Subject: New 16 A plug for site and machine supplies

Hello all,

Our wholesalers supply contractors and machine builders, and they are asking for a CEE industrial three-phase plug: a straight cable plug, 16 A, 400 V, three phases with neutral and earth, IP67, to IEC 60309-2, in 400 V red. We expect to sell 200,000 a year.

It must fit existing sockets. They need a shroud 56.1 mm outside, 48.8 mm clear inside and 37 mm deep. Four 5 mm pins and a 7 mm earth pin, none over 37 mm long, stand at 72° on a 26.5 mm circle, with earth in line with a 6 mm wide key. Earth must make first. The socket's keyway reaches 32.6 mm from the axis. Its 3° bayonet ramps take a locking ring of about 76.5 mm bore with two opposed lugs, 21 mm wide and 68.5 mm apart. On splash-proof sockets a nib on the lid holds the plug opposite the key, 46.5 mm behind the contact floor and within 36 mm of the axis.

Electricians wire it on site with a screwdriver, and it must not open without one. Cable is round, 10 to 17 mm, with cores of 1 to 2.5 mm² stripped 10 mm. An 80 N pull on the cable must not reach the terminals. Plugging in can take 150 N, and people will haul on the locked plug just as hard. A gloved hand should lock it with no more than 4 N m.

When locked it must keep out water 1 m deep. Poles stay at least 4 mm apart, and terminals may warm by 50 K at most. It will be dropped 1 m onto concrete at −25 °C.

Please keep it within 190 mm long, 100 mm across and 260 g.

We mould plastics and rubber and turn brass. We have no two-material presses, and assembly is by hand at benches, without glue or welding.

Regards,
Product management

**Design reasoning**

## What the socket fixes and what the user loads

The socket fixes the plug's face, so the free choices lie behind the contact floor and in the seals. All positions below are measured from that floor, forward positive.

- **Plugging in:** 150 N over five pins, or 30 N each, pushing them back.
- **Hauling on the locked plug:** 150 N, plus the face seal's push. I estimate that at 200 N, so the ring must bear 350 N, or 175 N per lug.
- **Cable pull:** 80 N, to be taken before the terminals.
- **Water:** 1 m is 0.1 bar. It can enter at the socket's rim, at any joint in the body and along the cable.

## Three leak paths, and the body that suits them

| Choice | Taken | Alternative | Why it loses |
|---|---|---|---|
| Body | Front screwed into a tubular housing, one O-ring | Two half shells | Two seams of about 100 mm from flange to neck, each meeting the round seals at both ends |
| Face seal | Narrow lip, 250 mm² | Flat ring from the shroud to the same outer edge, 1,100 mm² | Over four times the push at equal pressure, against a 4 N m limit |
| Cable grip | Two screwed jaws behind the seal | Collet fingers closed by the gland nut | From 17 to 10 mm they close 3.5 mm; on a 30° cone that is 6 mm of nut travel, and the rubber has 2.6 mm |
| Pins | Dropped in and trapped | Moulded into the floor | A million pins a year to load into moulds |

The plug runs from 37 to −132.2, so it is 169 mm long. Of this, 48 mm behind the terminals is wiring room.

## Locking ring and face seal

The ring slips on from behind. Its lugs, at radius 34.25, pass the 34 mm flange, and its lip then lies between the flange and a collar on the housing with 0.4 mm of end play. Turning it on the socket's ramps draws the flange forward.

The lugs are 2.4 mm thick at their thin end. Loaded at the tip, 175 N × 4 mm on a 21 × 2.4 mm section gives 35 MPa. The 2.8 mm lip sees about 13 MPa (350 N × 9.6 mm over the 195 mm of root left between its windows). Conditioned nylon yields at roughly 45 MPa.

The gasket's lip must press outside the keyway at 32.6 mm. It is moulded from radius 32.5 to 33.7 and moves out 0.3 mm as it is stretched on. It stands 1 mm ahead of the contact floor. With 0.6 mm of squeeze I estimate 200 N and 3 N m at the ring.

## A joint that seals, stops and locks

The front has an M52 × 2 thread 8 mm long, and the O-ring sits behind it. The ring is stretched 3% onto a 45.3 mm seat. The housing's 48.2 mm bore leaves 1.45 mm for the cord, a squeeze of about 26%. Unfilled nylon swells more in the wet than the glass-filled front, so I start high; I estimate 10% is left when soaked.

A tooth on the flange meets a tooth on the housing's nose before the faces touch. That puts the lid catch opposite the key. A radial screw then enters a pocket in the front. Its head seats with the tip 0.5 mm off the pocket's floor, so it cannot lift the housing off the O-ring.

## Pins, terminals and the space between poles

Each pin has a 9 mm collar trapped between the floor and a carrier. A flat on the collar turns the terminal screw outward. Neighbouring pins are 15.6 mm apart, so the collars, the nearest bare metal, stand 6.6 mm apart.

The smallest section is 19.6 mm², which gives 0.8 A/mm². A phase pin has about 0.066 × 0.069 / 19.6 = 0.23 mΩ and loses 0.06 W, so heating depends on the joints with core and socket. The terminal screw's ball end has the wire bore's radius and reaches the bore's floor, so it also clamps a 1 mm² core. Earth has two screws.

## Sealing the cable, then holding it

The nut pushes a washer against a rubber grommet in the neck. The washer keeps the turning nut from twisting the rubber. The grommet's bore is 11 mm, or 16 mm with its inner ring torn out.

Behind it, two jaws slide across the nut. They meet with 7 mm left between their cradles, so a 10 mm cable is gripped first. A pull goes through jaws, nut and thread into the housing. A locking screw stands between two of eight teeth on the neck, so the nut can back off less than 45°, or 0.25 mm.

On 10 mm cable the clamp screws reach 12.5 mm into the lower jaw, which is 7.7 mm thick there. Their blunt ends would stand out about 5 mm, close to the nut's outer radius, where they could scrape a hand. Two sleeves on the jaw, ending 16 mm from its inner face, enclose them even when the jaws meet. The price is that on 17 mm cable the sleeves stand about 7 mm outside the nut.

## Materials and tools for 200,000 a year

This volume pays for moulds with side jaws and unscrewing cores.

| Piece | Material | Process | What it asks of the shape |
|---|---|---|---|
| Shroud | PA6-GF30 V0 | Injection moulding, two side jaws | Drafted bore; O-ring seat formed by the core |
| Bayonet ring | PA6 | Injection moulding, straight pull | Windows in the lip behind the lugs |
| Housing | PA6 V0 | Injection moulding, unscrewing core, split jaws | Bore narrowing rearward |
| Contact carrier | PA6-GF30 V0 | Injection moulding, straight pull | Pockets open to the rear |
| Earth pin, 4 phase and neutral pins | Brass C360, nickel plated | Turned, bored, milled, tapped | Flat and tapped holes on one side |
| Face gasket, grommet | EPDM, 40 Shore A | Compression moulding | Parting kept off the gasket's lip |
| Gland nut | PA6 | Injection moulding, unscrewing core, two slides | Windows and screw holes in one direction |
| Two jaws, washer | PA6 | Injection moulding | Cored out; holes along the pull |

The glass-filled grade goes where pins and sizes must hold. The ring, housing and nut take most of the knocks, so they are unfilled; the shroud's exposed rim has to prove itself in the drop test. Without two-material presses, the gasket is a separate part stretched into a groove.

**Bought:** six M3 × 6 ball-ended terminal screws; 3.5 mm stainless thread-forming screws (one 12 mm, two 30 mm, two 8 mm); one 44 × 2 NBR O-ring.

## From bare front to finished plug

1. Stand the pins in the shroud, fit the carrier and drive its screw. Start the terminal screws.
2. Stretch the gasket on from the front. Slip the ring on from behind.
3. Fit the O-ring with silicone grease, screw the housing to its stop and drive its lock screw.
4. Seat the grommet and push the washer onto its collar.
5. Run the nut on, insert the jaws, start their screws and set the nut's lock screw.

## Check against the brief

- **Socket fit:** met. The shroud is 56.1 mm outside and 37 mm deep, the pins stand on a 26.5 mm circle, and the ring has a 76.5 mm bore with lugs 68.5 mm apart. The shroud's bore is 48.8 mm just above a 0.6 mm floor radius and widens forward. The key has 0.7 mm or more to spare in the keyway.
- **IEC 60309-2, 400 V red:** the housing is red; conformity isn't shown until the plug has been through the type tests of IEC 60309-1.
- **Earth first:** met on the plug's side; the earth pin is 1.5 mm longer.
- **Lid catch:** met, at −46.5 and radius 36.
- **Opens only with a tool:** met, by the housing's lock screw.
- **Cores, 10 mm strip:** met. The strip passes the centre of the deeper earth screw by 1.1 mm, and the 3.2 mm bore offers 8 mm² to a 2.5 mm² core.
- **Cable 10 to 17 mm:** met. On 17 mm the clamp screws still enter the far jaw by 5.5 mm.
- **80 N cable pull:** to be tested; grip depends on the jacket.
- **150 N plugging in:** met. Collars press on the carrier at 3.4 MPa, its ribs see about 10 MPa and its screw's thread 1.5 MPa.
- **150 N on the locked plug:** to be tested. The lugs are the weakest place, at 35 MPa if the seal's push is as estimated and both share the load; a sideways haul loads one of them more. With all 150 N on one lug it bears 250 N and sees 50 MPa, above the yield, so before release the lugs' thin end must be thickened or the uneven share worked out and shown to be smaller.
- **Locking torque, 4 N m:** to be tested; estimate 3 N m.
- **1 m of water:** to be tested, also with a soaked housing and on both 10 and 17 mm cable.
- **4 mm between poles:** met, 6.6 mm.
- **50 K rise:** to be tested.
- **1 m drop at −25 °C:** to be tested, also landing on the lower jaw's sleeves with 17 mm cable.
- **190 mm long, 100 mm across:** met, 169 and 87 mm.
- **260 g:** missed, at 289 g. The brass pins alone weigh about 85 g. The other 204 g would have to lose 29 g, about 14%, mostly from walls that must survive the drop. Can you accept 290 g?

One more weak spot, still in the model that follows, must be settled before release. The jaws float across the nut to centre on the cable, so the grommet takes a side pull along their screws until the cable meets the nut's rear hoop. The water test must include that pull; if the grommet leaks, the nut has to hold the jaws still once they grip.

design.py (build123d, millimetres) builds the pieces and their assembly, and ends with product, the parts list, where each made piece names the folder of its shop programs. Its other words: bodies: what moves as one, the first standing still; joints: a tree, each at 0 in the pose drawn; after: joints that move first; holds_by: the pair that keeps a setting, or hand, or load; stops: copies that meet at the end of a range; followers: pushed along until they touch; order: each copy with the way it comes from, and how far; show: about six seconds of the product at work; stands: false if it is held, hung or bolted down; comes_out: pulls right out; pushed: stays until it is moved on; yearly: how many are made in a year; spec: the ratings, loads, sizes and flows of such a product; tools: tool points with their payload.

FILE: design.py
"""Five-pole industrial cable plug, 16 A, 400 V, IP67."""

from math import acos, cos, degrees, radians, sin, tan

from build123d import *


# The plug's axis is z, with the shroud's floor at 0, the pins toward +z and the key toward +x.
WALL = 2.5
DRAFT = 0.6
PLAY = 0.2
EDGE_R = 0.6

# Plug face: IEC 60309-2, 16 A, 3P+N+E, earth at 6 h
SHROUD_R, SHROUD_BORE_R, SHROUD_MOUTH_R, SHROUD_L = 28.05, 24.4, 25.2, 37
PIN_CIRCLE_R, POLES = 13.25, 5
PHASE_D, PHASE_L, PHASE_TIP_R = 5, 35.5, 2
EARTH_D, EARTH_L, EARTH_TIP_R = 7, 37, 2.5
KEY_W, KEY_H, KEY_L = 6, 3.8, 8.5
FIELD_W, FIELD_L, FIELD_Z, FIELD_DEPTH = 12, 31, 19, 0.4

# Flange and face gasket; the lip lies outside the socket's keyway and stands proud of the shroud's floor
FLANGE_R, FLANGE_Z, FLANGE_DRAFT = 34, -6, 1.4
GASKET_R, GASKET_Z, GASKET_T, GASKET_SEAT_R, GASKET_STRETCH = 33.7, -3, 2, 27, 0.4
LIP_R, LIP_FOOT_R, LIP_Z = 32.5, 31.4, 1

# Joint between shroud and housing
JOINT_D, JOINT_PITCH, JOINT_START, JOINT_END = 52, 2, -8, -16
STOP_L, STOP_H, RELIEF_R = 6, 1.5, 24.7
NOSE_Z = FLANGE_Z - STOP_H - PLAY
SPIGOT_R, SPIGOT_BORE_R, SPIGOT_END, SPIGOT_BEAD = 22.65, 21.4, -21.5, 0.25
ORING_BORE, ORING_CORD, ORING_FRONT, ORING_BACK, ORING_ROOM_R, ORING_LEAD = 44, 2, -17.9, -20.6, 24.1, 20  # the bore allows for the housing's swell in the wet
CATCH_Z, CATCH_BOSS_R, CATCH_BOSS_H, CATCH_D, CATCH_FLOOR_R = -13.2, 32, 4.6, 4.1, 23.5

# Contacts and their carrier
COLLAR_D, COLLAR_T, FLAT_X, FLAT_L = 9, 2, 3.6, 3
BARREL_D, BARREL_END, BARREL_EDGE, WAIST_D, WAIST_FRONT, WAIST_BACK = 8, -33.5, 0.4, 5, -8, -19.5
WIRE_D, WIRE_DEPTH, WIRE_LEAD = 3.2, 12.5, 0.6
TERMINAL_D, TERMINAL_PITCH, TERMINAL_L, TERMINAL_HEAD = 3, 0.5, 6, (5.5, 2)
PHASE_SCREWS, EARTH_SCREWS = [-28.5], [-30.4, -24.6]
CARRIER_Z, CARRIER_R = -WALL - COLLAR_T - PLAY, 21
POCKET_WALL, POCKET_SLOT, POCKET_END = 1.6, 6.8, -34.5
BOSS_D, BOSS_END, CARRIER_SCREW_L = 7.4, -14, 12

# Bayonet ring for a watertight IEC 60309-2 socket
RING_FRONT, RING_BACK, RING_RIM_T = 11.7, -9, 3.7
RING_R, RING_RIM_R, RING_BORE_R = 41.2, 43.3, 38.25
LUG_R, LUG_W, LUG_T, LUG_NOSE_T, LUG_RAMP_L = 34.25, 21, 3.4, 2.4, 18
RIBS, RIB_FLANK, RING_RIB_W = 8, 20, 4.4

# Housing
NOSE_R, GUARD_R, GUARD_Z, GUARD_T = 28.2, 30.5, -21.2, 1.8
GRIP_FRONT_R, GRIP_BACK_R = 26.2, 25.2
HEEL_R, HEEL_FRONT, HEEL_BACK = 27, -77.5, -85
FIN_R, FIN_T, FIN_FOOT, FIN_TIP, FIN_BACK = 36, 4.6, -37.5, -44, -46.5
NECK_D, NECK_PITCH, NECK_THREAD, NECK_END, NECK_PLAIN_R = 40, 2, -100, -106.3, 19.7
TEETH, TEETH_FRONT, TOOTH_R, TOOTH_ROOT_R, TOOTH_FLANK = 8, -93.4, 18.7, 16.9, 50

# Gland
SEAT_R, SEAT_Z, CABLE_WAY_R = 15.2, -94.9, 10.5
GROMMET_T, GROMMET_BORE, TEAR_RING_D, GROMMET_COLLAR_L = 9, 11, 14, 2
WASHER_T, WASHER_BORE_R = 5, 9.5
NUT_FRONT, NUT_RIM_T, NUT_R, NUT_RIM_R, NUT_RIB_W = -94.5, 2.2, 24, 25.5, 3.4
NUT_THREAD = -97  # the plain, flared mouth ahead of it passes over the neck
WINDOW_Z, WINDOW_H = -117, 11.2
NUT_SHOULDER = WINDOW_Z + WINDOW_H / 2 + WALL
HOOP_R, HOOP_RIM_R, HOOP_RIM_T, HOOP_RIB_W, NUT_BACK = 22.2, 23.6, 1.8, 2.8, -132.2
POST_W, POST_IN, POST_OUT, POST_WALL = 8.6, 11, 21, 2.1
LOCK_Y, LOCK_Z, LOCK_SEAT_X, LOCK_BOSS_D, LOCK_L = 3.6, -98, -25, 6.6, 8

# Cable clamp
JAW_W, JAW_L, JAW_BACK_L, JAW_EAR_T, JAW_CROWN = 10.8, 43.6, 38.6, 5.5, 11
TONGUE_W, HORN_H, CRADLE_H, CRADLE_W, JAW_RIB_T = 20, 6, 2.5, 17, 2
UPPER_JAW_X, LOWER_JAW_X = -10, 13
CLAMP_SPAN, CLAMP_SEAT, CLAMP_SCREW_L, HEAD_ROOM_D = 30.6, 2.5, 30, 6.6
SLEEVE_D, SLEEVE_L = 6.6, 16  # long enough to enclose the clamp screws' ends when the jaws meet

# Blunt thread-forming screws for plastics
SCREW_D, SCREW_PITCH, SCREW_PILOT, SCREW_CLEAR, SCREW_HEAD, SCREW_TIP = 3.5, 1.57, 2.8, 3.9, (6.1, 2.5), 0.5

SLANT = 40


def lean(length, angle=DRAFT):
    return abs(length) * tan(radians(angle))


def radial(angle, r, z):
    """A place at radius r whose z points away from the plug's axis."""
    return Rot(0, 0, angle) * Pos(r, 0, z) * Rot(0, 90, 0)


def section(points, rounds=()):
    """A half section (r, z) about the axis; rounds: (r, z, radius) at its corners."""
    with BuildSketch() as sketch:
        with BuildLine():
            Polyline(*points, close=True)
        make_face()
        for r, z, radius in rounds:
            fillet(sketch.vertices().sort_by_distance((r, z))[0], radius)
    return Plane.XZ * sketch.sketch


def flutes(front, back, root_r, top_r, width):
    """The hollows between grip ribs, open to the back."""
    foot, crest = width / 2 + lean(top_r - root_r + 1, RIB_FLANK), width / 2 - lean(2, RIB_FLANK)
    with BuildPart() as hollows:
        revolve(section([(root_r, front), (top_r + 1, front), (top_r + 1, back), (root_r - lean(front - back), back)]), Axis.Z)
        with BuildSketch(Plane.XY.offset(front)):
            with PolarLocations(0, RIBS):
                Polygon((root_r - 1, -foot), (top_r + 2, -crest), (top_r + 2, crest), (root_r - 1, foot), align=None)
        extrude(amount=back - front, taper=DRAFT, mode=Mode.SUBTRACT)
    return hollows.part


def stop_tooth(inner_r, base_z, side):
    """The threads' starts are timed so that the teeth of flange (side -1) and nose (1) meet before their faces do, with the lid catch opposite the key."""
    with BuildPart() as tooth:
        with BuildSketch(Plane.XY.offset(base_z)):
            Circle(NOSE_R)
            Circle(inner_r, mode=Mode.SUBTRACT)
            with Locations((side * STOP_L / 2, NOSE_R)):
                Rectangle(STOP_L, NOSE_R, mode=Mode.INTERSECT)
        extrude(amount=side * STOP_H)
    return tooth.part


def make_shroud():
    joint_r, flange_draft, groove_z = JOINT_D / 2, lean(FLANGE_R - GASKET_SEAT_R, FLANGE_DRAFT), GASKET_Z + GASKET_T
    tube = [(0, 0), (SHROUD_BORE_R, 0), (SHROUD_MOUTH_R, SHROUD_L), (SHROUD_R, SHROUD_L), (SHROUD_R, groove_z)]
    flange = [(GASKET_SEAT_R, groove_z), (GASKET_SEAT_R, GASKET_Z), (FLANGE_R, GASKET_Z - flange_draft),
              (FLANGE_R, FLANGE_Z + flange_draft), (NOSE_R, FLANGE_Z), (RELIEF_R, FLANGE_Z), (RELIEF_R, NOSE_Z), (joint_r, JOINT_START)]
    # The O-ring, silicone greased, lies between a land that centres the housing and a low bead that strips from the core
    spigot = [(joint_r, JOINT_END), (ORING_ROOM_R - PLAY, JOINT_END), (ORING_ROOM_R - PLAY, ORING_FRONT), (SPIGOT_R, ORING_FRONT), (SPIGOT_R, ORING_BACK),
              (SPIGOT_R + SPIGOT_BEAD, ORING_BACK - SPIGOT_BEAD), (SPIGOT_R - PLAY, SPIGOT_END),
              (SPIGOT_BORE_R, SPIGOT_END), (SPIGOT_BORE_R - lean(SPIGOT_END), -WALL), (0, -WALL)]
    rounds = [(SHROUD_R, SHROUD_L, 0.9), (SHROUD_MOUTH_R, SHROUD_L, 0.3), (SHROUD_BORE_R, 0, EDGE_R), (SPIGOT_BORE_R, -WALL, EDGE_R),
              (SPIGOT_R, ORING_FRONT, EDGE_R)]
    with BuildSketch() as collar_room:
        Circle(COLLAR_D / 2 + PLAY)
        split(bisect_by=Plane.YZ.offset(FLAT_X + PLAY / 2), keep=Keep.BOTTOM)
    with BuildPart() as shroud:
        revolve(section(tube + flange + spigot, rounds), Axis.Z)
        # Key
        with BuildPart() as key:
            with BuildSketch(Plane.XY.offset(SHROUD_L)):
                with Locations((SHROUD_R + KEY_H - KEY_W / 2, 0)):
                    Circle(KEY_W / 2)
                    Rectangle(KEY_W / 2, KEY_W, align=(Align.MAX, Align.CENTER))
            extrude(amount=-KEY_L)
            fillet(key.edges().filter_by(Axis.Z, reverse=True), 0.4)
        # Label field
        with BuildPart(mode=Mode.SUBTRACT):
            with BuildSketch(Plane.XZ):
                with Locations((0, FIELD_Z)):
                    RectangleRounded(FIELD_W, FIELD_L, 2)
            extrude(amount=FLANGE_R)
            Cylinder(SHROUD_R - FIELD_DEPTH, 2 * SHROUD_L, mode=Mode.SUBTRACT)
        # Seats that key the pins' collars with the terminal screws outward, and the carrier's boss
        with BuildSketch(Plane.XY.offset(-WALL)):
            with PolarLocations(PIN_CIRCLE_R, POLES):
                Circle(COLLAR_D / 2 + POCKET_WALL)
                add(collar_room.sketch, mode=Mode.SUBTRACT)
        extrude(amount=CARRIER_Z + WALL)
        revolve(section([(SCREW_PILOT / 2, -WALL), (BOSS_D / 2, -WALL), (BOSS_D / 2 - lean(BOSS_END), BOSS_END),
                         (SCREW_PILOT / 2 + lean(BOSS_END + WALL), BOSS_END)]), Axis.Z)
        for place, d in zip(PolarLocations(PIN_CIRCLE_R, POLES), [EARTH_D] + [PHASE_D] * (POLES - 1)):
            with Locations(place):
                Hole((d + PLAY) / 2)
        add(stop_tooth(RELIEF_R, FLANGE_Z, -1))
        # With the housing at its stop, the lock screw stands in this pocket, clear of the floor
        with Locations(radial(90, joint_r, CATCH_Z)):
            Hole(CATCH_D / 2, joint_r - CATCH_FLOOR_R)
    return shroud.part


def lug_room():
    """The room behind the lug on +x, out through a window in the ring's lip."""
    with BuildPart() as room:
        revolve(section([(LUG_R, RING_FRONT), (RING_BORE_R, RING_FRONT), (RING_BORE_R + lean(RING_FRONT - RING_BACK), RING_BACK), (LUG_R - 0.6, RING_BACK)]), Axis.Z)
        with BuildSketch(Plane.YZ):
            Polygon((-LUG_W / 2 - 0.6, RING_BACK), (LUG_W / 2 + 0.6, RING_BACK), (LUG_W / 2, RING_FRONT - LUG_NOSE_T),
                    (LUG_W / 2 - LUG_RAMP_L, RING_FRONT - LUG_T), (-LUG_W / 2, RING_FRONT - LUG_T), align=None)
        extrude(amount=RING_R, mode=Mode.INTERSECT)
    return room.part


def make_ring():
    lip_z, lip_r, back_r = FLANGE_Z - PLAY, NOSE_R + 0.3, RING_RIM_R - lean(RING_FRONT - RING_BACK)
    with BuildPart() as ring:
        revolve(section([(RING_BORE_R, RING_FRONT), (RING_RIM_R, RING_FRONT), (back_r, RING_BACK), (lip_r, RING_BACK), (lip_r, lip_z),
                         (RING_BORE_R - lean(RING_FRONT - lip_z), lip_z)],
                        [(RING_RIM_R, RING_FRONT, EDGE_R), (back_r, RING_BACK, 1.8), (RING_BORE_R, lip_z, 1)]), Axis.Z)
        add(flutes(RING_FRONT - RING_RIM_T, RING_BACK, RING_R, RING_RIM_R, RING_RIB_W), mode=Mode.SUBTRACT)
        # Lugs; the room behind each leaves its ramp
        with BuildSketch(Plane.XY.offset(RING_FRONT)):
            Rectangle(2 * RING_BORE_R + 2, LUG_W)
            Circle(LUG_R, mode=Mode.SUBTRACT)
        extrude(amount=-LUG_T)
        with PolarLocations(0, 2):
            add(lug_room(), mode=Mode.SUBTRACT)
    return ring.part


def tooth_gaps():
    """The nut's lock screw stands between two teeth. They lie under the thread's root, and their flanks let the mould's jaws draw."""
    apex_r = TOOTH_R + PLAY
    foot = lean(apex_r - SEAT_R, TOOTH_FLANK)
    with BuildPart() as gaps:
        with BuildSketch(Plane.XY.offset(NECK_THREAD)):
            Circle(NECK_D / 2)
            Circle(TOOTH_ROOT_R, mode=Mode.SUBTRACT)
            with PolarLocations(0, TEETH):
                Polygon((SEAT_R, -foot), (apex_r, 0), (SEAT_R, foot), align=None, mode=Mode.SUBTRACT)
        extrude(amount=TEETH_FRONT - NECK_THREAD)
    return gaps.part


def make_housing():
    joint_r, neck_r, stop_z = JOINT_D / 2, NECK_D / 2, RING_BACK - PLAY
    bore_r, floor_z, mouth_r = ORING_ROOM_R - 0.5, HEEL_BACK + WALL, SEAT_R + lean(NECK_END - SEAT_Z)
    floor_r = bore_r - lean(floor_z - ORING_BACK, 1.05)
    guard_back, joint_end = GUARD_Z - GUARD_T, JOINT_END - PLAY
    # The ring turns on the nose, in front of a stop collar
    nose = [(joint_r + PLAY, NOSE_Z), (NOSE_R, NOSE_Z), (NOSE_R, stop_z), (GUARD_R, stop_z), (GUARD_R, stop_z - GUARD_T), (NOSE_R, stop_z - GUARD_T - 0.3)]
    grip = [(NOSE_R, GUARD_Z + 0.2), (GUARD_R, GUARD_Z), (GUARD_R, guard_back), (GRIP_FRONT_R, guard_back - 0.6),
            (GRIP_BACK_R, HEEL_FRONT + 0.2), (HEEL_R, HEEL_FRONT), (HEEL_R, HEEL_BACK)]
    neck = [(NECK_PLAIN_R, HEEL_BACK - 0.5), (NECK_PLAIN_R, TEETH_FRONT), (TOOTH_R, TEETH_FRONT), (TOOTH_R, NECK_THREAD),
            (neck_r, NECK_THREAD - PLAY), (neck_r, NECK_END + EDGE_R), (neck_r - EDGE_R, NECK_END)]
    # Seat of grommet and washer, wiring room, O-ring's room with its lead-in, and thread
    seat = [(mouth_r + EDGE_R, NECK_END), (mouth_r, NECK_END + EDGE_R), (SEAT_R, SEAT_Z), (CABLE_WAY_R, SEAT_Z), (CABLE_WAY_R, SEAT_Z + WALL), (SEAT_R, SEAT_Z + WALL)]
    bore = [(NECK_PLAIN_R - WALL, floor_z - 0.5), (floor_r, floor_z), (bore_r, ORING_BACK), (ORING_ROOM_R, ORING_BACK), (ORING_ROOM_R, ORING_FRONT),
            (ORING_ROOM_R + lean(ORING_FRONT - joint_end, ORING_LEAD), joint_end), (joint_r, joint_end), (joint_r, JOINT_START)]
    outer_rounds = [(GUARD_R, GUARD_Z, 0.7), (GUARD_R, guard_back, 0.7), (GRIP_FRONT_R, guard_back, 1.2), (GRIP_BACK_R, HEEL_FRONT, 0.4),
                    (HEEL_R, HEEL_FRONT, 0.8), (HEEL_R, HEEL_BACK, EDGE_R), (NECK_PLAIN_R, HEEL_BACK, 1)]
    inner_rounds = [(SEAT_R, SEAT_Z, EDGE_R), (SEAT_R, SEAT_Z + WALL, 1), (NECK_PLAIN_R - WALL, floor_z, 2), (floor_r, floor_z, EDGE_R)]
    with BuildPart() as housing:
        revolve(section(nose + grip + neck + seat + bore, outer_rounds + inner_rounds), Axis.Z)
        add(stop_tooth(joint_r + PLAY, NOSE_Z, 1))
        add(tooth_gaps(), mode=Mode.SUBTRACT)
        # Catch for the lid of a splash-proof socket
        with BuildSketch(Plane.XZ):
            Polygon((-GRIP_BACK_R, FIN_FOOT), (-FIN_R, FIN_TIP), (-FIN_R, FIN_BACK), (-GRIP_BACK_R, FIN_BACK), align=None)
        extrude(amount=FIN_T / 2, both=True, taper=1)
        # Boss on which the lock screw's head seats
        with Locations(radial(90, CATCH_BOSS_R, CATCH_Z)):
            Cone(BOSS_D / 2 + 0.1, BOSS_D / 2, CATCH_BOSS_H, align=(Align.CENTER, Align.CENTER, Align.MAX))
            Hole(SCREW_PILOT / 2, LOCK_L)
    return housing.part


def make_pin(d, length, tip_r, screws):
    collar_z, barrel_r, wire_r, bore_z = -WALL - COLLAR_T, BARREL_D / 2, WIRE_D / 2, BARREL_END + WIRE_DEPTH
    contact = [(0, length), (d / 2, length), (d / 2, -WALL), (COLLAR_D / 2, -WALL), (COLLAR_D / 2, collar_z), (barrel_r, collar_z)]
    # Waist, barrel and wire bore
    waist = [(barrel_r, WAIST_FRONT), (WAIST_D / 2, WAIST_FRONT), (WAIST_D / 2, WAIST_BACK), (barrel_r, WAIST_BACK)]
    barrel = [(barrel_r, BARREL_END + BARREL_EDGE), (barrel_r - BARREL_EDGE, BARREL_END), (wire_r + WIRE_LEAD, BARREL_END),
              (wire_r, BARREL_END + WIRE_LEAD), (wire_r, bore_z), (0, bore_z + wire_r / tan(radians(59)))]
    with BuildPart() as pin:
        revolve(section(contact + waist + barrel, [(d / 2, length, tip_r)]), Axis.Z)
        # The collar's flat and the tapped holes lie on the same side
        with Locations((FLAT_X, 0, -WALL)):
            Box(COLLAR_D, COLLAR_D, FLAT_L, align=(Align.MIN, Align.CENTER, Align.MAX), mode=Mode.SUBTRACT)
        with BuildSketch(Plane.YZ):
            with Locations(*[(0, z) for z in screws]):
                Circle(TERMINAL_D / 2)
        extrude(amount=BARREL_D, mode=Mode.SUBTRACT)
    return pin.part


def make_phase_pin():
    return make_pin(PHASE_D, PHASE_L, PHASE_TIP_R, PHASE_SCREWS)


def make_earth_pin():
    return make_pin(EARTH_D, EARTH_L, EARTH_TIP_R, EARTH_SCREWS)


def make_carrier():
    base_z, bore_r, cup_r = CARRIER_Z - WALL, BARREL_D / 2 + PLAY / 2, BOSS_D / 2 + PLAY
    height, cup_z = base_z - POCKET_END, BOSS_END - WALL
    slot, flare = POCKET_SLOT / 2, lean(height)
    with BuildPart() as pocket:
        with BuildSketch():
            Circle(bore_r + POCKET_WALL)
            Rectangle(CARRIER_R - PIN_CIRCLE_R - 1, POCKET_SLOT + 2 * POCKET_WALL, align=(Align.MIN, Align.CENTER))
        extrude(amount=height, taper=DRAFT)
        Cone(bore_r, bore_r + flare, height, align=(Align.CENTER, Align.CENTER, Align.MIN), mode=Mode.SUBTRACT)
        with BuildSketch(Plane.YZ):
            Polygon((-slot, 0), (slot, 0), (slot + flare, height), (-slot - flare, height), align=None)
        extrude(amount=CARRIER_R, mode=Mode.SUBTRACT)
    with BuildPart() as carrier:
        revolve(section([(cup_r, CARRIER_Z), (CARRIER_R, CARRIER_Z), (CARRIER_R, base_z), (cup_r + POCKET_WALL, base_z), (cup_r + POCKET_WALL - lean(cup_z), cup_z),
                         (SCREW_CLEAR / 2, cup_z), (SCREW_CLEAR / 2, BOSS_END), (cup_r - lean(BOSS_END), BOSS_END)],
                        [(cup_r + POCKET_WALL, base_z, EDGE_R), (cup_r + POCKET_WALL, cup_z, EDGE_R)]), Axis.Z)
        # Ribs from the cup to the pockets
        with BuildSketch(Plane.XY.offset(base_z)):
            with PolarLocations(PIN_CIRCLE_R / 2, POLES):
                Rectangle(PIN_CIRCLE_R / 3, POCKET_WALL)
        extrude(amount=BOSS_END - base_z, taper=DRAFT)
        with PolarLocations(PIN_CIRCLE_R, POLES):
            Hole(bore_r)
            add(Pos(0, 0, base_z) * Rot(180, 0, 0) * pocket.part)
    return carrier.part


def make_gasket():
    # EPDM of 40 Shore A; the socket's rim presses on a narrow lip, so that a hand can turn the ring
    bore_r, back, top = GASKET_SEAT_R - GASKET_STRETCH, -lean(GASKET_R - GASKET_SEAT_R, FLANGE_DRAFT), LIP_Z - GASKET_Z
    with BuildPart() as gasket:
        revolve(section([(bore_r, 0), (GASKET_R, back), (GASKET_R, top), (LIP_R, top), (LIP_FOOT_R, GASKET_T), (bore_r, GASKET_T)],
                        [(GASKET_R, top, 0.3), (LIP_R, top, 0.3), (LIP_FOOT_R, GASKET_T, EDGE_R)]), Axis.Z)
    return gasket.part


def make_grommet():  # EPDM of 40 Shore A, for cable of 10 to 17
    with BuildPart() as grommet:
        revolve(section([(GROMMET_BORE / 2, 0), (SEAT_R + PLAY, 0), (SEAT_R + PLAY, GROMMET_T), (GROMMET_BORE / 2, GROMMET_T)],
                        [(GROMMET_BORE / 2, 0, EDGE_R), (SEAT_R, GROMMET_T, EDGE_R)]), Axis.Z)
        # The washer is pushed onto this collar, which keeps it in the neck while the nut is off
        with BuildSketch():
            Circle(WASHER_BORE_R + PLAY)
            Circle(TEAR_RING_D / 2 + 1, mode=Mode.SUBTRACT)
        extrude(amount=-GROMMET_COLLAR_L)
        # The inner ring hangs on a web and is torn out for thick cable
        with BuildSketch(Plane.XY, Plane.XY.offset(GROMMET_T / 2 + 0.5)):
            Circle(TEAR_RING_D / 2 + 1)
            Circle(TEAR_RING_D / 2, mode=Mode.SUBTRACT)
        extrude(amount=GROMMET_T / 2 - 0.5, mode=Mode.SUBTRACT)
    return grommet.part


def make_washer():
    """Its skirt is long enough to be guided by the neck's bore before the nut touches it."""
    rim_r, skirt_r = SEAT_R - PLAY, SEAT_R - PLAY - WALL
    with BuildPart() as washer:
        revolve(section([(skirt_r, 0), (rim_r, 0), (rim_r - lean(WASHER_T), WASHER_T), (WASHER_BORE_R, WASHER_T), (WASHER_BORE_R, WASHER_T - WALL), (skirt_r, WASHER_T - WALL)],
                        [(skirt_r, WASHER_T - WALL, EDGE_R)]), Axis.Z)
        chamfer(washer.edges().filter_by(GeomType.CIRCLE).group_by(Axis.Z)[-1], 0.4)
    return washer.part


def windows(reach):
    """The way of the jaws across the nut, widening to both sides."""
    top, bottom, flare = WINDOW_Z + WINDOW_H / 2, WINDOW_Z - WINDOW_H / 2, lean(reach)
    with BuildPart() as opening:
        with BuildSketch(Plane.XZ):
            Polygon((0, bottom), (reach, bottom - flare), (reach, top + flare), (0, top), (-reach, top + flare), (-reach, bottom - flare), align=None)
        extrude(amount=NUT_RIM_R + WALL, both=True)
    return opening.part


def post_hollows():
    """The posts are cored out from the back."""
    with BuildPart() as hollows:
        with BuildSketch(Plane.XY.offset(WINDOW_Z - WINDOW_H / 2 - WALL)):
            with PolarLocations((POST_IN + POST_OUT) / 2, 2, 90):
                RectangleRounded(POST_OUT - POST_IN - 2 * POST_WALL, POST_W - 2 * POST_WALL + 0.4, 0.6)
        extrude(amount=WINDOW_H + WALL + 0.5, taper=DRAFT)
    return hollows.part


def make_nut():
    neck_r, top, bottom = NECK_D / 2, WINDOW_Z + WINDOW_H / 2, WINDOW_Z - WINDOW_H / 2
    rib_r, back_r = NUT_RIM_R - lean(NUT_FRONT - top), HOOP_RIM_R - lean(NUT_BACK - bottom)
    outside = [(neck_r + 0.4, NUT_FRONT), (NUT_RIM_R, NUT_FRONT), (rib_r, top), (HOOP_RIM_R, top), (HOOP_RIM_R, bottom), (back_r, NUT_BACK)]
    # The hoop is hollow from the back, round a bell mouth for the cable
    hoop = [(HOOP_R - 2, NUT_BACK), (HOOP_R - 2.3, bottom - WALL), (CABLE_WAY_R + 2.2, bottom - WALL), (CABLE_WAY_R + 2, NUT_BACK), (CABLE_WAY_R + 0.2, NUT_BACK)]
    bore = [(CABLE_WAY_R, bottom), (CABLE_WAY_R, NUT_SHOULDER), (neck_r, NUT_SHOULDER), (neck_r, NUT_THREAD)]
    rounds = [(NUT_RIM_R, NUT_FRONT, EDGE_R), (rib_r, top, 1.2), (back_r, NUT_BACK, 1), (CABLE_WAY_R, NUT_BACK, 1.2),
              (neck_r, NUT_SHOULDER, 0.5), (HOOP_R - 2.3, bottom - WALL, EDGE_R)]
    with BuildPart() as nut:
        revolve(section(outside + hoop + bore, rounds), Axis.Z)
        add(flutes(NUT_FRONT - NUT_RIM_T, WINDOW_Z, NUT_R, NUT_RIM_R, NUT_RIB_W), mode=Mode.SUBTRACT)
        add(flutes(bottom - HOOP_RIM_T, NUT_BACK, HOOP_R, HOOP_RIM_R, HOOP_RIB_W), mode=Mode.SUBTRACT)
        add(windows(NUT_RIM_R + WALL), mode=Mode.SUBTRACT)
        # Two posts carry the hoop and guide the clamp screws
        with BuildSketch(Plane.XY.offset(WINDOW_Z)):
            with PolarLocations(0, 2):
                Polygon((0, POST_IN - lean(POST_W)), (POST_W / 2, POST_IN), (POST_W / 2, POST_OUT), (-POST_W / 2, POST_OUT), (-POST_W / 2, POST_IN), align=None)
            Circle(POST_OUT, mode=Mode.INTERSECT)
        extrude(amount=WINDOW_H / 2 + 1, both=True)
        add(post_hollows(), mode=Mode.SUBTRACT)
        with BuildSketch(Plane.YZ):
            with Locations((CLAMP_SPAN / 2, WINDOW_Z), (-CLAMP_SPAN / 2, WINDOW_Z)):
                Circle(SCREW_CLEAR / 2)
        extrude(amount=POST_W, both=True, mode=Mode.SUBTRACT)
        # Seat of the lock screw's head; the screw lies parallel to the clamp screws, so that one slide moulds all three holes
        with Locations(Pos(LOCK_SEAT_X, LOCK_Y, LOCK_Z) * Rot(0, -90, 0)):
            Cone(LOCK_BOSS_D / 2 + 0.1, LOCK_BOSS_D / 2, WALL, align=(Align.CENTER, Align.CENTER, Align.MAX))
            Box(LOCK_BOSS_D + 1, LOCK_BOSS_D + 1, WALL, align=(Align.CENTER, Align.CENTER, Align.MIN), mode=Mode.SUBTRACT)
            Hole(SCREW_PILOT / 2, LOCK_L)
    return nut.part


def jaw_pockets(widest_hole):
    """Two pockets core out a jaw and leave three ribs that bite the jacket."""
    width = (JAW_W - 3 * JAW_RIB_T) / 2
    with BuildPart() as pockets:
        with BuildSketch(Plane.XY.offset(-HORN_H)):
            with GridLocations(width + JAW_RIB_T, 0, 2, 1):
                Rectangle(width, CLAMP_SPAN - widest_hole - 3)
        extrude(amount=HORN_H + JAW_CROWN, taper=DRAFT)
        with Locations((0, 0, JAW_CROWN - WALL - JAW_BACK_L)):
            Cylinder(JAW_BACK_L, JAW_W, rotation=(0, 90, 0), mode=Mode.INTERSECT)
    return pockets.part


def make_jaw(hole_d, head_d=0):
    """A jaw on its inner face: the back is toward +z, the cradle toward -z."""
    tongue = TONGUE_W / 2
    with BuildPart() as jaw:
        with BuildSketch(Plane.YZ):
            with BuildLine():
                ThreePointArc((JAW_BACK_L / 2, JAW_EAR_T), (0, JAW_CROWN), (-JAW_BACK_L / 2, JAW_EAR_T))
                ThreePointArc((CRADLE_W / 2, -HORN_H), (0, -CRADLE_H), (-CRADLE_W / 2, -HORN_H))
                for side in (1, -1):
                    RadiusArc((side * JAW_BACK_L / 2, JAW_EAR_T), (side * JAW_L / 2, 0), side * NUT_R)
                    Polyline((side * JAW_L / 2, 0), (side * tongue, 0), (side * (tongue - 0.3), -HORN_H), (side * CRADLE_W / 2, -HORN_H))
            make_face()
        extrude(amount=JAW_W, both=True)
        with BuildSketch(Plane.XZ):
            half, less = JAW_W / 2, lean(JAW_CROWN)
            Polygon((half, 0), (half - less, JAW_CROWN + 1), (less - half, JAW_CROWN + 1), (-half, 0), (less - half, -JAW_CROWN), (half - less, -JAW_CROWN), align=None)
        extrude(amount=JAW_L, both=True, mode=Mode.INTERSECT)
        fillet(jaw.edges().filter_by_position(Axis.Z, 1, JAW_CROWN), 0.4)
        if not head_d:
            # Sleeves keep the clamp screws' ends from a hand
            with Locations((0, CLAMP_SPAN / 2, CLAMP_SEAT), (0, -CLAMP_SPAN / 2, CLAMP_SEAT)):
                Cone(SLEEVE_D / 2 + lean(SLEEVE_L), SLEEVE_D / 2, SLEEVE_L - CLAMP_SEAT, align=(Align.CENTER, Align.CENTER, Align.MIN))
            fillet(jaw.edges().group_by(Axis.Z)[-1], EDGE_R)
        add(jaw_pockets(max(hole_d, head_d)), mode=Mode.SUBTRACT)
        with GridLocations(0, CLAMP_SPAN, 1, 2):
            Hole(hole_d / 2)
        if head_d:
            with BuildSketch(Plane.XY.offset(CLAMP_SEAT)):
                with GridLocations(0, CLAMP_SPAN, 1, 2):
                    Circle(head_d / 2)
            extrude(amount=JAW_CROWN, taper=-DRAFT, mode=Mode.SUBTRACT)
    return jaw.part


def make_upper_jaw():
    return make_jaw(SCREW_CLEAR, HEAD_ROOM_D)


def make_lower_jaw():
    return make_jaw(SCREW_PILOT)


def make_screw(d, length, head_d, head_h):
    """A pan head screw with a cross recess."""
    with BuildPart() as screw:
        revolve(section([(0, head_h), (head_d / 2, head_h), (head_d / 2, 0), (d / 2, 0), (d / 2, -length), (0, -length)], [(head_d / 2, head_h, head_h / 2)]), Axis.Z)
        for turn in (0, 90):
            with BuildSketch(Plane.XZ.rotated((0, 0, turn))):
                Polygon((-d / 2, head_h), (-d / 6, head_h / 3), (d / 6, head_h / 3), (d / 2, head_h), align=None)
            extrude(amount=d / 10, both=True, mode=Mode.SUBTRACT)
    return screw.part


def make_forming_screw(length):
    with BuildPart() as screw:
        add(make_screw(SCREW_D, length, *SCREW_HEAD))
        chamfer(screw.edges().sort_by(Axis.Z)[0], SCREW_TIP)
    return screw.part


def make_terminal_screw():
    """Its ball end has the wire bore's radius: it closes the bore down to the floor and cuts no strands."""
    ball_r, edge = WIRE_D / 2, acos(TERMINAL_D / WIRE_D)
    with BuildPart() as screw:
        add(make_screw(TERMINAL_D, TERMINAL_L - ball_r * (1 - sin(edge)), *TERMINAL_HEAD))
        with Locations((0, 0, ball_r - TERMINAL_L)):
            Sphere(ball_r, arc_size2=-degrees(edge), align=None)
    return screw.part


def make_oring():
    with BuildPart() as oring:
        Torus((ORING_BORE + ORING_CORD) / 2, ORING_CORD / 2)
    return oring.part


POSE = Pos(0, 0, HOOP_RIM_R * sin(radians(SLANT)) - NUT_BACK * cos(radians(SLANT))) * Rot(0, SLANT, 0)
POLE_ANGLES = [k * 360 / POLES for k in range(POLES)]
TERMINAL_R = PIN_CIRCLE_R + WIRE_D / 2 + TERMINAL_L
TERMINALS = [POSE * radial(angle, TERMINAL_R, z) for angle in POLE_ANGLES for z in (PHASE_SCREWS if angle else EARTH_SCREWS)]
NUT_LOCK = POSE * Pos(LOCK_SEAT_X, LOCK_Y, LOCK_Z) * Rot(0, -90, 0)
HOUSING_LOCK = POSE * radial(90, CATCH_BOSS_R, CATCH_Z)
UPPER_JAW = POSE * radial(180, -UPPER_JAW_X, WINDOW_Z)
LOWER_JAW = POSE * radial(0, LOWER_JAW_X, WINDOW_Z)
CLAMP_SCREWS = [UPPER_JAW * Pos(0, side * CLAMP_SPAN / 2, CLAMP_SEAT) for side in (1, -1)]

if __name__ == "__main__":
    phase_pin = make_phase_pin()
    terminal_screw = make_terminal_screw()
    lock_screw = make_forming_screw(LOCK_L)
    clamp_screw = make_forming_screw(CLAMP_SCREW_L)
    carrier_screw = make_forming_screw(CARRIER_SCREW_L)
    assembly = Compound(children=[
        POSE * make_shroud(),  # Shroud-1
        POSE * make_ring(),  # Bayonet ring-1
        POSE * make_housing(),  # Housing-1
        POSE * make_carrier(),  # Contact carrier-1
        POSE * Pos(PIN_CIRCLE_R, 0, 0) * make_earth_pin(),  # Earth pin-1
        *[POSE * Rot(0, 0, angle) * Pos(PIN_CIRCLE_R, 0, 0) * phase_pin for angle in POLE_ANGLES[1:]],  # Phase pin
        *[place * terminal_screw for place in TERMINALS],  # Terminal screw
        POSE * Pos(0, 0, BOSS_END - WALL) * Rot(180, 0, 0) * carrier_screw,  # Carrier screw-1
        POSE * Pos(0, 0, GASKET_Z) * make_gasket(),  # Face gasket-1
        POSE * Pos(0, 0, (ORING_FRONT + ORING_BACK) / 2) * make_oring(),  # O-ring-1
        POSE * Pos(0, 0, SEAT_Z - GROMMET_T) * make_grommet(),  # Grommet-1
        POSE * Pos(0, 0, NUT_SHOULDER) * make_washer(),  # Thrust washer-1
        POSE * make_nut(),  # Gland nut-1
        UPPER_JAW * make_upper_jaw(),  # Upper jaw-1
        LOWER_JAW * make_lower_jaw(),  # Lower jaw-1
        *[place * clamp_screw for place in CLAMP_SCREWS],  # Clamp screw
        *[place * lock_screw for place in (NUT_LOCK, HOUSING_LOCK)],  # Lock screw
    ])


def point(x, y, z, place=POSE):
    return list((place * Pos(x, y, z)).position)


def way(x, y, z, place=POSE):
    return list((place * Pos(x, y, z)).position - place.position)


def thread(male, d, pitch, start, end):
    return {"male": male, "d": d, "pitch": pitch, "from": [0, 0, start], "to": [0, 0, end]}


def screw_joint(name, on, place, pitch, out, home, **more):
    """A screw that is off its thread when backed out by out, and can be driven in by home."""
    return {"name": name, "type": "screw", "on": on, "moves": name, "at": point(0, 0, 0, place), "axis": way(0, 0, -1, place), "pitch": pitch,
            "range": [-360 * out / pitch, 360 * home / pitch], "comes_out": True, **more}


def forming_screw(length, grams):
    return {"bought": f"thread-forming pan head screw for plastics {SCREW_D} x {length}, blunt", "material": "stainless steel 304", "finish": "stainless steel",
            "grams": grams, "threads": [thread(True, SCREW_D, -SCREW_PITCH, 0, -length)]}


def put(copy, x, y, z, travel, place=POSE):
    return {"put": [copy], "from": way(x, y, z, place), "travel": travel}


THREADS = {
    "Shroud": [thread(True, JOINT_D, JOINT_PITCH, JOINT_START, JOINT_END)],
    "Housing": [thread(False, JOINT_D, JOINT_PITCH, JOINT_START, JOINT_END - PLAY), thread(True, NECK_D, NECK_PITCH, NECK_THREAD, NECK_END)],
    "Gland nut": [thread(False, NECK_D, NECK_PITCH, NUT_THREAD, NUT_SHOULDER)],
}
NUT_TURN = 360 * (NECK_END - NUT_SHOULDER) / NECK_PITCH
NUT_OFF = 360 * (NECK_END - NUT_FRONT - 1) / NECK_PITCH
FRONT_OFF = 360 * (RING_FRONT - POCKET_END + 1) / JOINT_PITCH  # once off its thread the front is drawn straight out
NUT_FREE, HOUSING_FREE = {"nut lock": -720}, {"housing lock": -720}
FLOAT_UP, FLOAT_DOWN, FLOAT_MID = POST_W / 2 - LOWER_JAW_X, -UPPER_JAW_X - POST_W / 2, HORN_H - LOWER_JAW_X
CLOSE = LOWER_JAW_X - UPPER_JAW_X - 2 * HORN_H
CLAMP_GRIP = UPPER_JAW_X - CLAMP_SEAT + CLAMP_SCREW_L - LOWER_JAW_X
FRONT, ACROSS = way(0, 0, 1), way(1, 0, 0)
GREY, RED = "#7f898e plastic", "#c83220 plastic"

product = {
    "name": "CEE plug 16 A, 5 pole, 400 V, IP67",
    "yearly": 200000,
    "pieces": {
        "Shroud": {"folder": "shroud", "material": "PA6-GF30 V0", "finish": GREY, "threads": THREADS["Shroud"]},
        "Bayonet ring": {"folder": "ring", "material": "PA6", "finish": GREY},
        "Housing": {"folder": "housing", "material": "PA6 V0", "finish": RED, "threads": THREADS["Housing"]},
        "Contact carrier": {"folder": "carrier", "material": "PA6-GF30 V0", "finish": "#d8d8d0 plastic"},
        "Earth pin": {"folder": "earth_pin", "material": "brass C360", "finish": "nickel"},
        "Phase pin": {"folder": "phase_pin", "material": "brass C360", "finish": "nickel"},
        "Face gasket": {"folder": "gasket", "material": "rubber EPDM", "finish": "black rubber"},
        "Grommet": {"folder": "grommet", "material": "rubber EPDM", "finish": "black rubber"},
        "Thrust washer": {"folder": "washer", "material": "PA6", "finish": GREY},
        "Gland nut": {"folder": "nut", "material": "PA6", "finish": GREY, "threads": THREADS["Gland nut"]},
        "Upper jaw": {"folder": "upper_jaw", "material": "PA6", "finish": GREY},
        "Lower jaw": {"folder": "lower_jaw", "material": "PA6", "finish": GREY},
        "Terminal screw": {"bought": "terminal screw M3 x 6, pan head, ball end", "material": "bolt steel 23MnB4", "finish": "zinc steel", "grams": 0.6,
                           "threads": [thread(True, TERMINAL_D, TERMINAL_PITCH, 0, -TERMINAL_L)]},
        "Carrier screw": forming_screw(CARRIER_SCREW_L, 1),
        "Clamp screw": forming_screw(CLAMP_SCREW_L, 1.7),
        "Lock screw": forming_screw(LOCK_L, 0.8),
        "O-ring": {"bought": f"ORING {ORING_BORE}x{ORING_CORD}", "material": "rubber NBR"},
    },
    "bodies": {
        "housing": ["Housing-1", "Grommet-1"],
        "front": ["Shroud-1", "Contact carrier-1", "Carrier screw-1", "Earth pin-1", *[f"Phase pin-{n}" for n in range(1, POLES)], "Face gasket-1", "O-ring-1"],
        "ring": ["Bayonet ring-1"],
        "housing lock": ["Lock screw-2"],
        "nut": ["Gland nut-1", "Thrust washer-1"],  # the washer advances with the nut, but does not turn and stays on the grommet
        "nut lock": ["Lock screw-1"],
        "upper jaw": ["Upper jaw-1"],
        "lower jaw": ["Lower jaw-1"],
        **{f"clamp screw {n}": [f"Clamp screw-{n}"] for n in (1, 2)},
        **{f"terminal {n}": [f"Terminal screw-{n}"] for n in range(1, len(TERMINALS) + 1)},
    },
    "joints": [
        {"name": "front", "type": "screw", "on": "housing", "moves": "front", "at": point(0, 0, FLANGE_Z), "axis": FRONT, "pitch": JOINT_PITCH,
         "range": [0, FRONT_OFF], "after": HOUSING_FREE, "holds_by": ["Lock screw-2", "Shroud-1"], "comes_out": True},
        # Both lock screws are catches: the head seats, and the tip stands free in a pocket or between teeth, so that it lifts no seal
        screw_joint("housing lock", "housing", HOUSING_LOCK, SCREW_PITCH, LOCK_L, 0),
        # The flange keeps the ring on the housing's nose; with the front out it slips off
        {"name": "ring", "type": "hinge", "on": "housing", "moves": "ring", "at": point(0, 0, RING_BACK), "axis": FRONT},
        {"name": "nut", "type": "screw", "on": "housing", "moves": "nut", "at": point(0, 0, NUT_FRONT), "axis": FRONT, "pitch": NECK_PITCH,
         "range": [NUT_OFF, NUT_TURN], "after": NUT_FREE, "holds_by": ["Lock screw-1", "Housing-1"], "comes_out": True},
        screw_joint("nut lock", "nut", NUT_LOCK, SCREW_PITCH, LOCK_L, 0),
        # The open jaws lie loose in the nut until they grip a cable
        {"name": "float", "type": "slide", "on": "nut", "moves": "lower jaw", "at": point(0, 0, WINDOW_Z), "axis": ACROSS,
         "range": [FLOAT_UP, FLOAT_DOWN], "holds_by": "posed"},
        {"name": "clamp", "type": "slide", "on": "lower jaw", "moves": "upper jaw", "at": point(0, 0, WINDOW_Z), "axis": ACROSS,
         "range": [0, CLOSE], "after": {"float": FLOAT_MID}, "holds_by": "posed"},
        # Wide open, the screws are only started; on the thickest cable they grip one and a half diameters
        *[screw_joint(f"clamp screw {n}", "lower jaw", place, SCREW_PITCH, CLAMP_GRIP + 1, CLOSE, after={"float": FLOAT_MID}) for n, place in enumerate(CLAMP_SCREWS, 1)],
        *[screw_joint(f"terminal {n}", "front", place, TERMINAL_PITCH, BARREL_D / 2, WIRE_D, after={**HOUSING_FREE, "front": FRONT_OFF})
          for n, place in enumerate(TERMINALS, 1)],
    ],
    "followers": [{"joint": "clamp", "between": ["Upper jaw-1", "Clamp screw-1", "Clamp screw-2"], "pushed": True}],
    "stops": [
        {"joint": "front", "at": 0, "between": ["Shroud-1", "Housing-1"]},
        {"joint": "nut", "at": NUT_TURN, "between": ["Gland nut-1", "Housing-1"]},
        {"joint": "float", "at": FLOAT_DOWN, "between": ["Upper jaw-1", "Gland nut-1"]},
        {"joint": "float", "at": FLOAT_UP, "between": ["Lower jaw-1", "Gland nut-1"]},
    ],
    "order": [
        {"put": ["Shroud-1"]},
        put("Earth pin-1", 0, 0, -1, 60),
        *[put(f"Phase pin-{n}", 0, 0, -1, 60) for n in range(1, POLES)],
        put("Contact carrier-1", 0, 0, -1, 35),
        put("Carrier screw-1", 0, 0, -1, 35),
        *[put(f"Terminal screw-{n}", 0, 0, 1, 20, place) for n, place in enumerate(TERMINALS, 1)],
        put("Face gasket-1", 0, 0, 1, 45),
        put("Bayonet ring-1", 0, 0, -1, 50),
        put("O-ring-1", 0, 0, -1, 25),
        put("Housing-1", 0, 0, -1, 35),
        put("Lock screw-2", 0, 0, 1, 25, HOUSING_LOCK),
        put("Grommet-1", 0, 0, -1, 15),
        put("Thrust washer-1", 0, 0, -1, 10),
        put("Gland nut-1", 0, 0, -1, 20),
        put("Lower jaw-1", 1, 0, 0, 20),
        put("Upper jaw-1", -1, 0, 0, 25),
        *[put(f"Clamp screw-{n}", -1, 0, 0, 50) for n in (1, 2)],
        put("Lock screw-1", 0, 0, 1, 12, NUT_LOCK),
    ],
    "show": [
        {"move": NUT_FREE, "seconds": 0.5},
        {"move": {"nut": 360}, "seconds": 1.5},
        {"move": {"nut lock": 0}, "seconds": 0.5},
        {"move": {"float": FLOAT_MID + 1, "clamp screw 1": 2070, "clamp screw 2": 2070}, "seconds": 2},
        {"move": {"ring": 90}, "seconds": 1.5},
    ],
    "stands": False,
    "spec": {
        "mates": [["Shroud-1", "CEE 16 5 plug", point(0, 0, 0), FRONT]],
        "swap": {"pull": way(0, 0, -1), "grip": "Housing-1", "release": "ring", "live": False, "tools": False},
        "volts": 400, "amps": 16, "hz": 50, "ka": 10, "watts_lost": 1, "ip": 67, "grams": 289,
        "loads": [{"on": "Housing-1", "newtons": 150, "way": FRONT}, {"on": "Lower jaw-1", "newtons": 80, "way": way(0, 0, -1)},
                  {"on": "Earth pin-1", "newtons": 30, "way": way(0, 0, -1)}, {"on": "Bayonet ring-1", "newtons": 350, "way": FRONT},
                  {"on": "Gland nut-1", "newtons": 250, "way": way(0, 1, 0)}],
    },
}
